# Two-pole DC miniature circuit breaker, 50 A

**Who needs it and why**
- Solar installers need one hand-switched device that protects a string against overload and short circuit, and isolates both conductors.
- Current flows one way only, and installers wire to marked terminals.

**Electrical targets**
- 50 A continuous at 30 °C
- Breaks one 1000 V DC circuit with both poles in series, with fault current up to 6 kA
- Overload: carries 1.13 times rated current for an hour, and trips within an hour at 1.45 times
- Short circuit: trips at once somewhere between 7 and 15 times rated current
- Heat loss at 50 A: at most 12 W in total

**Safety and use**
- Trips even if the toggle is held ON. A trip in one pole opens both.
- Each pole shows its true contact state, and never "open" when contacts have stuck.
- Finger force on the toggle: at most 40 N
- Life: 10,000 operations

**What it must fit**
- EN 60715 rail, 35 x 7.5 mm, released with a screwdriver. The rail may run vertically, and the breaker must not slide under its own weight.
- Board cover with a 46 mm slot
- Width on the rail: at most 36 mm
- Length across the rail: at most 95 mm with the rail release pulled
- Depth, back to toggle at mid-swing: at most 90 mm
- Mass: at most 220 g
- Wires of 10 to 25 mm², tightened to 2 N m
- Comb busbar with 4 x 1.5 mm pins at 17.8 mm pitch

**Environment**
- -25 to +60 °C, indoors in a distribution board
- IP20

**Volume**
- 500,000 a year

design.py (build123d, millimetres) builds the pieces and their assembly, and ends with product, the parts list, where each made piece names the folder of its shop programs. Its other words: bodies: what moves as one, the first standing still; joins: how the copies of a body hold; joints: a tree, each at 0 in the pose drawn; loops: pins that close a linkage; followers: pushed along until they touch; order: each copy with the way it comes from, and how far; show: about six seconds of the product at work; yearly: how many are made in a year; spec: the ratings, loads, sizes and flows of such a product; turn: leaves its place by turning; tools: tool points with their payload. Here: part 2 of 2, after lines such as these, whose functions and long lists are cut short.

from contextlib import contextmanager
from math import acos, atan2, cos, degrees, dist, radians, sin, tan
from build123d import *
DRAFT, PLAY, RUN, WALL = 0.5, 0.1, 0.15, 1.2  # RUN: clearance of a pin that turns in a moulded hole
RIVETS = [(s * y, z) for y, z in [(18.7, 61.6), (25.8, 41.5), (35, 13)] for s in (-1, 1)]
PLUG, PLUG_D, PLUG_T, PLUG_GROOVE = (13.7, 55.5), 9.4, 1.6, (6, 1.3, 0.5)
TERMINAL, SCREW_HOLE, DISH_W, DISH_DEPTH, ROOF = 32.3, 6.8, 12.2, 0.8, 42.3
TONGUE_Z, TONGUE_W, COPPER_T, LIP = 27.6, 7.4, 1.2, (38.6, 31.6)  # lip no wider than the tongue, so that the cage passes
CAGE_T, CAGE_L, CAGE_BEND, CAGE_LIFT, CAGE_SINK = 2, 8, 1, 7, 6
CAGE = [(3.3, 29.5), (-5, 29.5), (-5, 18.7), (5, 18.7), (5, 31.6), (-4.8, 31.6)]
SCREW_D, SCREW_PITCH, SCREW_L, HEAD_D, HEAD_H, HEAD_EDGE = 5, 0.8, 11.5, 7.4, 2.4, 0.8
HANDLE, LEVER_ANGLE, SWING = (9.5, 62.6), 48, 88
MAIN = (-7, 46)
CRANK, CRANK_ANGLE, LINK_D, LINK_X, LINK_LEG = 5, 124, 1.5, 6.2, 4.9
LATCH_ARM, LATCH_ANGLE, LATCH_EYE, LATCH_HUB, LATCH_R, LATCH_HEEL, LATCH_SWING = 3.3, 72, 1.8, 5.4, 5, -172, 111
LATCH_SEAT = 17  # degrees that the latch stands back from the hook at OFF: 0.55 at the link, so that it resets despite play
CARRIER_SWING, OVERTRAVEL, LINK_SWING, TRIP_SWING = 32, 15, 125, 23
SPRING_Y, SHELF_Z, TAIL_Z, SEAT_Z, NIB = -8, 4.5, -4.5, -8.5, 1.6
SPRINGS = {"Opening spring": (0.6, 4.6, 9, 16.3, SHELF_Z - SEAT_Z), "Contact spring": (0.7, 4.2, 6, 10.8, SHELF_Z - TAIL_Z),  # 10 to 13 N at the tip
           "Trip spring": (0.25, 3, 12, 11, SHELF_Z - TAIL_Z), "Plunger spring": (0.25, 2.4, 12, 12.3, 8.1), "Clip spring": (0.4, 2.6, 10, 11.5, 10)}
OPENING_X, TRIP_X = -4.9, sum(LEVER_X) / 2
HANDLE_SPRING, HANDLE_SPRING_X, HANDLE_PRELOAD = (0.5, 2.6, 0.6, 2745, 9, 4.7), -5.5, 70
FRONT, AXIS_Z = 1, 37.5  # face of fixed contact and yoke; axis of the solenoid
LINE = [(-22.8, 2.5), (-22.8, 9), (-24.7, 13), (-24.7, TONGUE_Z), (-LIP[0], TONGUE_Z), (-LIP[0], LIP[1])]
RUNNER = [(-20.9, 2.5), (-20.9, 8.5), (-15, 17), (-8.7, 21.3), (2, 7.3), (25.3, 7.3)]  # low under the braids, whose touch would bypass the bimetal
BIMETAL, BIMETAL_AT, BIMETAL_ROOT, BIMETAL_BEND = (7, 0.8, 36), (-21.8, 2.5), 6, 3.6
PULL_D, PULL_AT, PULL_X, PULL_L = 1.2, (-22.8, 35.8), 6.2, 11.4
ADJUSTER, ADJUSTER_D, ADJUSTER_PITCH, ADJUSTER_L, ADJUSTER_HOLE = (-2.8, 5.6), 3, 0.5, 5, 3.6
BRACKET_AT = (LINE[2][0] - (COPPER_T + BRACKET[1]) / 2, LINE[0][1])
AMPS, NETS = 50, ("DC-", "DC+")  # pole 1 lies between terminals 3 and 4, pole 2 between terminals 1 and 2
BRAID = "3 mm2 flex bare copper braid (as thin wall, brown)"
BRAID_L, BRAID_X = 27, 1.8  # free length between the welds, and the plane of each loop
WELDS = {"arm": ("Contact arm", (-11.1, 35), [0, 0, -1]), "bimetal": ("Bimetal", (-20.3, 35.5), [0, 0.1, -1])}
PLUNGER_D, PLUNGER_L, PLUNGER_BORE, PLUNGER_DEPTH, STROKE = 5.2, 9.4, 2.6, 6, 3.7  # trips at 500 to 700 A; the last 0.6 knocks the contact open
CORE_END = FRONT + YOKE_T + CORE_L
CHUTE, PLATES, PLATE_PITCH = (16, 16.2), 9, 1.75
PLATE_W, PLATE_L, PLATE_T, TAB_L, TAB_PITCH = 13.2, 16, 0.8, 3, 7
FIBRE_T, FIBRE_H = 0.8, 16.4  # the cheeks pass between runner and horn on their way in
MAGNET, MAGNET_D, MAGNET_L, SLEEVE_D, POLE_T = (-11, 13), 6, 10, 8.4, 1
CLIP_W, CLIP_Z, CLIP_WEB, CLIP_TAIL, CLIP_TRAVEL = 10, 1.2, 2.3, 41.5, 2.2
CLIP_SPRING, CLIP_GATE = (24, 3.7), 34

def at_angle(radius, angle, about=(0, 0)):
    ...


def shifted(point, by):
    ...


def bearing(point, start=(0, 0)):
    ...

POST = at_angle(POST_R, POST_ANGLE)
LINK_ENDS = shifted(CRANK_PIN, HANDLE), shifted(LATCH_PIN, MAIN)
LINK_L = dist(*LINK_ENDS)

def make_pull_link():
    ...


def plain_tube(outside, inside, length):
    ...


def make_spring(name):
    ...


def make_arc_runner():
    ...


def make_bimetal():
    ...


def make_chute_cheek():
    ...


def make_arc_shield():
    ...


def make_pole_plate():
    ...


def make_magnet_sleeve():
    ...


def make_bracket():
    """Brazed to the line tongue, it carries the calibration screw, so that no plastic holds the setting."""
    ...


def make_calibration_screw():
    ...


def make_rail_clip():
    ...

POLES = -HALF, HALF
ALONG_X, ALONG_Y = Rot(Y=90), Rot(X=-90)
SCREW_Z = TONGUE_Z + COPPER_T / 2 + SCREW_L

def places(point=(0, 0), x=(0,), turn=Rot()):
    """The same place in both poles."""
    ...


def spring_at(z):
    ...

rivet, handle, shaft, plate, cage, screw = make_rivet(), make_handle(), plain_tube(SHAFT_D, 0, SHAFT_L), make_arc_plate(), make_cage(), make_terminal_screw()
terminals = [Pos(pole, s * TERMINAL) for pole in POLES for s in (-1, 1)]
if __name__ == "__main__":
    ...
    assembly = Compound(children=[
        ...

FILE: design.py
        *[p * make_bimetal() for p in places(BIMETAL_AT)],  # Bimetal
        *[p * make_pull_link() for p in places(PULL_AT, [PULL_X])],  # Pull link
        *[p * make_arc_runner() for p in places(RUNNER[0])],  # Arc runner
        *[p * make_bracket() for p in places(BRACKET_AT)],  # Bracket
        *[p * make_calibration_screw() for p in places((LINE[0][0] - COPPER_T / 2 - ADJUSTER_L, ADJUSTER[1]), ADJUSTER[:1], Rot(X=90))],  # Calibration screw
        *[p * Pos(Z=(k - PLATES // 2) * PLATE_PITCH) * plate for p in places(CHUTE) for k in range(PLATES)],  # Arc plate
        *[p * make_chute_cheek() for p in places(CHUTE, [s * (PLATE_W + FIBRE_T) / 2 for s in (-1, 1)])],  # Chute cheek
        *[p * plain_tube(MAGNET_D, 0, MAGNET_L) for p in places(MAGNET, [-MAGNET_L / 2], ALONG_X)],  # Magnet
        *[p * make_magnet_sleeve() for p in places(MAGNET)],  # Magnet sleeve
        *[p * make_arc_shield() for p in places(MAGNET, [s * (MAGNET_L - WALL) / 2 for s in (-1, 1)])],  # Arc shield
        *[p * make_pole_plate() for p in places(MAGNET, [s * (MAGNET_L + POLE_T) / 2 for s in (-1, 1)])],  # Pole plate
        *[p * Rot(Z=-90) * Pos(0, *CAGE[0]) * cage for p in terminals],  # Cage
        *[p * Pos(Z=SCREW_Z) * Rot(Z=55) * screw for p in terminals],  # Terminal screw
        *[p * make_rail_clip() for p in places()],  # Rail clip
        *[p * make_spring("Clip spring") for p in places(CLIP_SPRING, turn=ALONG_Y)],  # Clip spring
    ])

WHITE, RED, BLUE_ZINC = "#e6e6e4 plastic", "#b8232f plastic", "#7fa3cc zinc steel"
MADE = [("PA6 V0", WHITE, ["Outer base", "Inner base", "Inner cover", "Outer cover", "Side plug"]),
        ("PA6 V0", RED, ["Handle", "Tie bar"]),
        ("acetal (POM)", RED, ["Rail clip"]),
        ("PBT-GF30 V0", "#14603a plastic", ["Carrier"]),
        ("PA6-GF30 V0", "#d9d2bc plastic", ["Latch", "Arc shield", "Magnet sleeve"]),
        ("PBT-GF30 V0", "#d9d2bc plastic", ["Trip lever", "Trip pin", "Bobbin", "Push rod"]),
        ("copper ETP", "silver", ["Contact arm"]),
        ("copper ETP", "tin", ["Load tongue", "Line tongue"]),
        ("copper ETP", "copper", ["Trip coil", "Fixed contact"]),
        ("silver contact AgSnO2", "silver", ["Contact tip"]),
        ("bimetal strip steel", "steel", ["Bimetal"]),
        ("steel DC01", "nickel", ["Yoke", "Arc runner", "Arc plate", "Pole plate", "Bracket"]),
        ("steel DC01", BLUE_ZINC, ["Cage"]),
        ("bolt steel 23MnB4", BLUE_ZINC, ["Terminal screw"]),
        ("cold-heading steel C10C", "nickel", ["Core", "Plunger"]),
        ("steel C45", "nickel", ["Link"]),
        ("stainless steel 304", "stainless steel", ["Pull link"]),
        ("brass C260", "nickel", ["Rivet"]),
        ("vulcanised fibre", "#9c3a32 plastic", ["Chute cheek"]),
        ("spring steel", "steel", ["Handle spring", *SPRINGS])]
BOUGHT = {"Handle shaft": "ISO2338 2x14", "Main shaft": "ISO2338 2x14", "Calibration screw": "ISO4026 M3x5",
          "Magnet": "MAGNET 6x10"}  # NdFeB for 150 C; the two face opposite ways, as the currents of the poles do
EXTRAS = {"Rivet": {"set": True},
          "Terminal screw": {"threads": [{"male": True, "d": SCREW_D, "pitch": SCREW_PITCH, "from": [0, 0, -SCREW_L], "to": [0, 0, -SCREW_PITCH]}]},
          "Cage": {"threads": [{"male": False, "d": SCREW_D, "pitch": SCREW_PITCH, "from": [0, -CAGE[0][0], 1.5 * CAGE_T], "to": [0, -CAGE[0][0], -CAGE_T / 2]}]}}
X, Y, Z = [1, 0, 0], [0, 1, 0], [0, 0, 1]


def put(*copies, way=X, travel=25):
    return {"put": list(copies), "from": way, "travel": travel}


def hinge(name, on, point, span, x=0, axis=X, **more):
    return {"name": name, "type": "hinge", "on": on, "moves": name, "at": [x, *point], "axis": axis, "range": span, **more}


def slide(name, point, travel, x, axis, **more):
    return {"name": name, "type": "slide", "on": "frame", "moves": name, "at": [x, *point], "axis": axis, "range": [0, travel], **more}


def stop(joint, at, *between):
    return {"joint": joint, "at": at, "between": between}


def open_latch(handle_angle):
    """Angle of the latch while the carrier lies on its OFF stop."""
    pin, post = at_angle(CRANK, CRANK_ANGLE + handle_angle, HANDLE), shifted(POST, MAIN)
    span = dist(pin, post)
    return int(bearing(pin, post) + degrees(acos((span**2 + LATCH_ARM**2 - LINK_L**2) / (2 * span * LATCH_ARM))) - LATCH_ANGLE)


def pole(n):
    """Bodies, joins, joints, springs, braids and order of assembly of pole 1 or 2."""
    x = POLES[n - 1]
    base, cover = [("Outer base-1", "Inner cover-1"), ("Inner base-1", "Outer cover-1")][n - 1]
    plates = [f"Arc plate-{(n - 1) * PLATES + k + 1}" for k in range(PLATES)]
    ends = {2 * n - 1: ("Line tongue", -TERMINAL), 2 * n: ("Load tongue", TERMINAL)}
    near, far = ends
    _, radius, pitch, wound, first_leg, last_leg = HANDLE_SPRING

    def c(name):
        return f"{name}-{n}"

    def spring(name, first, second, point, way, dx=0):
        return {"copy": c(name), "from": [first, [x + dx, *point]], "to": [second, [x + dx, *at_angle(SPRINGS[name][-1], way, point)]]}

    def clamp(k):
        return [{"put": [f"Cage-{k}"], "path": [[0, 0, 4], [0, ends[k][1] / 2, 0]]}, put(f"Terminal screw-{k}", way=Z)]

    def braid(k, side):
        """Welded in a jig, outside the case: the arm then hangs on the thermal set, and goes onto the carrier's hub with it."""
        return {"name": f"Braid {k}", "after": c("Contact arm"),
                "ends": {end: {"on": c(name), "by": "weld", "at": [x + side * BRAID_X, *point], "out": out} for end, (name, point, out) in WELDS.items()},
                "runs": [["arm", BRAID_L, "bimetal"]], "wires": [[NETS[n - 1], "arm.1", "bimetal.1", BRAID, AMPS / 2]]}

    return {
        "bodies": {c("arm"): [c("Contact arm")], c("plunger"): [c("Plunger"), c("Push rod")], c("clip"): [c("Rail clip")],
                   c("bimetal"): [c("Bimetal"), c("Pull link")],
                   **{f"cage-{k}": [f"Cage-{k}"] for k in ends}, **{f"screw-{k}": [f"Terminal screw-{k}"] for k in ends}},
        "joins": [[c("Contact tip"), c("Fixed contact"), "solder"], [c("Trip coil"), c("Load tongue"), "solder"],  # resistance brazed
                  [c("Bimetal"), c("Line tongue"), "solder"], [c("Arc runner"), c("Bimetal"), "solder"],  # resistance brazed as one stack
                  [c("Bracket"), c("Line tongue"), "solder"],  # resistance brazed
                  [c("Trip coil"), c("Fixed contact"), "weld"], [c("Pull link"), c("Bimetal"), "weld"],  # spot welded
                  [c("Calibration screw"), c("Bracket"), "glue"],
                  [f"Arc shield-{near}", base, "press"], [f"Arc shield-{far}", cover, "press"],
                  ["Tie bar-1", c("Handle"), "snap"], *[[c("Magnet"), f"Pole plate-{k}", "magnet"] for k in ends],
                  *[[p, f"Chute cheek-{k}", "press"] for p in plates for k in ends]],  # the case's sides keep the cheeks on
        "joints": [hinge(c("arm"), "carrier", MAIN, [-OVERTRAVEL, 0], x),
                   slide(c("plunger"), (CORE_END + STROKE, AXIS_Z), STROKE, x, [0, -1, 0], after=ON if n == 1 else STRUCK),  # the coils are in series
                   slide(c("clip"), CLIP_SPRING, CLIP_TRAVEL, x, Y),
                   hinge(c("bimetal"), "frame", shifted((0, BIMETAL_ROOT), BIMETAL_AT), [0, BIMETAL_BEND], x, flexes=c("Bimetal"), holds_by="load"),
                   *[slide(f"cage-{k}", (y, TONGUE_Z), CAGE_LIFT, x, Z) for k, (_, y) in ends.items()],
                   *[hinge(f"screw-{k}", "frame", (y, SCREW_Z), [-360 * CAGE_LIFT / SCREW_PITCH, 0], x, Z, holds_by=[f"Terminal screw-{k}", f"Cage-{k}"])
                     for k, (_, y) in ends.items()]],
        "couples": [{"follows": f"cage-{k}", "drive": f"screw-{k}", "ratio": -SCREW_PITCH / 360, "between": [f"Cage-{k}", f"Terminal screw-{k}"]} for k in ends],
        "followers": [{"joint": c("arm"), "between": [c("Contact arm"), c("Contact tip"), c("Trip lever")], "toward": 1}],
        "stops": [stop("handle", 0, c("Handle"), base), stop("handle", SWING, c("Handle"), base), stop("carrier", 0, c("Carrier"), base),
                  stop(c("arm"), 0, c("Contact arm"), c("Carrier")), stop("trip", 0, c("Trip lever"), c("Latch")),
                  stop("latch", 0, c("Latch"), c("Carrier")), stop("latch", LATCH_SWING, c("Latch"), c("Carrier")),
                  stop(c("plunger"), 0, c("Plunger"), c("Bobbin")), stop(c("plunger"), STROKE, c("Plunger"), c("Core")),
                  stop(c("clip"), 0, c("Rail clip"), base), stop(c("clip"), CLIP_TRAVEL, c("Rail clip"), base),
                  *[stop(f"cage-{k}", 0, f"Cage-{k}", base) for k in ends],
                  *[stop(f"cage-{k}", CAGE_LIFT, f"Cage-{k}", c(tongue)) for k, (tongue, _) in ends.items()]],
        "springs": [spring("Opening spring", "frame", "carrier", spring_at(SEAT_Z), 90, OPENING_X),
                    spring("Contact spring", c("arm"), "carrier", spring_at(TAIL_Z), 90),
                    spring("Trip spring", "trip", "carrier", spring_at(TAIL_Z), 90, TRIP_X),
                    spring("Plunger spring", "frame", c("plunger"), (CORE_END, AXIS_Z), 0), spring("Clip spring", c("clip"), "frame", CLIP_SPRING, 0),
                    {"copy": c("Handle spring"), "from": ["frame", [x + HANDLE_SPRING_X, *shifted((-first_leg, -radius), HANDLE)]],
                     "to": ["handle", [x + HANDLE_SPRING_X + pitch * wound / 360, *at_angle(last_leg, wound, at_angle(radius, wound - 90, HANDLE))]]}],
        "harnesses": [braid(near, -1), braid(far, 1)],
        "order": [
            {"group": c("armature"), "steps": [{"put": [c("Plunger")]}, put(c("Push rod"), way=[0, -1, 0]), put(c("Plunger spring"), way=[0, -1, 0]),
                                               put(c("Bobbin"), way=Y), put(c("Core"), way=[0, -1, 0])]},
            {"group": c("magnetic set"), "steps": [{"put": [c("Fixed contact")]}, put(c("Contact tip"), way=[0, -1, 0]), put(c("Trip coil"), way=Z),
                                                   put(c("Load tongue"), way=Y), put(c("Yoke"), way=Z), put(c("@armature"), way=Y, travel=45), *clamp(far)]},
            {"group": c("thermal set"), "steps": [{"put": [c("Bimetal")]}, put(c("Arc runner"), way=Y), put(c("Line tongue"), way=[0, -1, 0]),
                                                  put(c("Bracket"), way=[0, -1, 0]), put(c("Contact arm")), put(c("Pull link"), way=Z), *clamp(near)]},
            {"group": c("chute"), "steps": [{"put": [f"Chute cheek-{near}"]}, put(*plates), put(f"Chute cheek-{far}")]},
            {"group": c("cover set"), "steps": [{"put": [cover]}, *[put(f"{name}-{far}", way=[-1, 0, 0]) for name in ("Pole plate", "Arc shield")]]},
            {"group": c("pole"), "steps": [
                {"put": [base]}, put(f"Pole plate-{near}"), put(f"Arc shield-{near}"),
                *[put(c(name)) for name in ("Magnet", "Magnet sleeve", "@magnetic set", "Main shaft", "Opening spring", "Carrier",
                                            "@thermal set", "Contact spring", "Trip lever", "Latch", "Trip spring",
                                            "@chute", "Handle shaft", "Handle spring", "Handle", "Link", "Rail clip", "Clip spring")],
                put(c("@cover set")), put(c("Calibration screw"), way=[0, -1, 0])]}],
    }


ON = {"handle": SWING, "latch": LATCH_SEAT}
CLOSE = [{"move": {"handle": 10, "latch": LATCH_SEAT}, "seconds": 0.2, "steady": True}, {"move": ON, "seconds": 1.1}]
STRUCK, TRIPPED = ON | {"plunger-1": STROKE}, ON | {"latch": open_latch(SWING)}
RESET = [{"move": {"handle": angle, "latch": open_latch(angle)}, "seconds": 0.15, "steady": True} for angle in (55, 30, 12, 0)]
first, second = pole(1), pole(2)
product = {
    "name": "Two-pole DC miniature circuit breaker",
    "yearly": 500000,
    "pieces": {**{name: {"folder": name.lower().replace(" ", "_"), "material": material, "finish": finish} | EXTRAS.get(name, {})
                  for material, finish, names in MADE for name in names},
               **{name: {"bought": part} for name, part in BOUGHT.items()}},
    **{key: first[key] + second[key] for key in ("couples", "stops", "springs", "harnesses")},
    "followers": [{"joint": "trip", "between": ["Trip lever-1", "Latch-1", "Push rod-1", "Pull link-1"], "toward": 1},
                  *first["followers"], *second["followers"]],
    "bodies": {"frame": ["Outer base-1"], "handle": ["Handle-1", "Handle-2", "Tie bar-1"], "link": ["Link-1", "Link-2"],
               "carrier": ["Carrier-1", "Carrier-2"], "latch": ["Latch-1", "Latch-2"], "trip": ["Trip lever-1", "Trip lever-2", "Trip pin-1"],
               **first["bodies"], **second["bodies"]},
    "joins": [*first["joins"], *second["joins"], ["Side plug-1", "Outer base-1", "press"],  # a bayonet with a tight rim
              *[[f"Rivet-{k + 1}", half, "stake"] for k in range(len(RIVETS)) for half in ("Outer base-1", "Outer cover-1")]],  # ends rolled over
    # In use the latch seats on its hook first, the carrier turns 26 degrees and the arms give 8; their ranges add the room left for tolerances,
    # which the handle takes up when the latch is kept at 0
    "joints": [hinge("handle", "frame", HANDLE, [0, SWING], after={"latch": 0}),  # ON lies 14 degrees past dead centre: 100 N mm against the handle springs' 28
               hinge("link", "handle", LINK_ENDS[0], [-LINK_SWING, 0]), hinge("carrier", "frame", MAIN, [0, CARRIER_SWING]),
               hinge("latch", "carrier", shifted(POST, MAIN), [0, LATCH_SWING], after={"handle": SWING, "bimetal-1": BIMETAL_BEND}),
               hinge("trip", "carrier", MAIN, [-TRIP_SWING, 0]), *first["joints"], *second["joints"]],
    "loops": [{"between": ["link", "latch"], "at": [x + TRIP_X, *LINK_ENDS[1]], "axis": X} for x in POLES],
    "order": [*first["order"], *second["order"], {"put": ["@pole-1"]}, put("Trip pin-1"), put("@pole-2"),
              put(*[f"Rivet-{k + 1}" for k in range(len(RIVETS))], travel=40), put("Tie bar-1", way=[0, *at_angle(1, LEVER_ANGLE)]),
              put("Side plug-1", way=[-1, 0, 0]) | {"turn": {"at": [0, *PLUG], "axis": X, "angle": 90}}],
    "show": [*CLOSE, {"move": {"bimetal-1": BIMETAL_BEND, "bimetal-2": BIMETAL_BEND}, "seconds": 0.8},
             {"move": TRIPPED, "seconds": 0.2}, *RESET, {"move": {"bimetal-1": 0, "bimetal-2": 0}, "seconds": 0.4},
             *CLOSE, {"move": {"plunger-1": STROKE, "plunger-2": STROKE}, "seconds": 0.4},
             {"move": TRIPPED, "seconds": 0.2}, {"move": TRIPPED | {"plunger-1": 0, "plunger-2": 0}, "seconds": 0.2}, *RESET],
    # 1000 V awaits the taller chute, and IP20 needs the board's cover
    "spec": {"volts": 440, "amps": AMPS, "hz": 0, "ka": 6, "watts_lost": 9, "ip": 20, "grams": 190, "celsius": [-25, 60],
             "mates": [["Outer base-1", "DIN foot"], ["Cage-1", "comb terminal"]],
             "swap": {"pull": Z, "grip": "Outer base-1", "release": "clip-1", "live": False, "tools": True},  # both clips are pulled
             "work": [{"drive": "handle", "by": "finger", "out": "carrier", "travel": 25}],
             "loads": [{"joint": "handle", "newtons": 40}]},
}
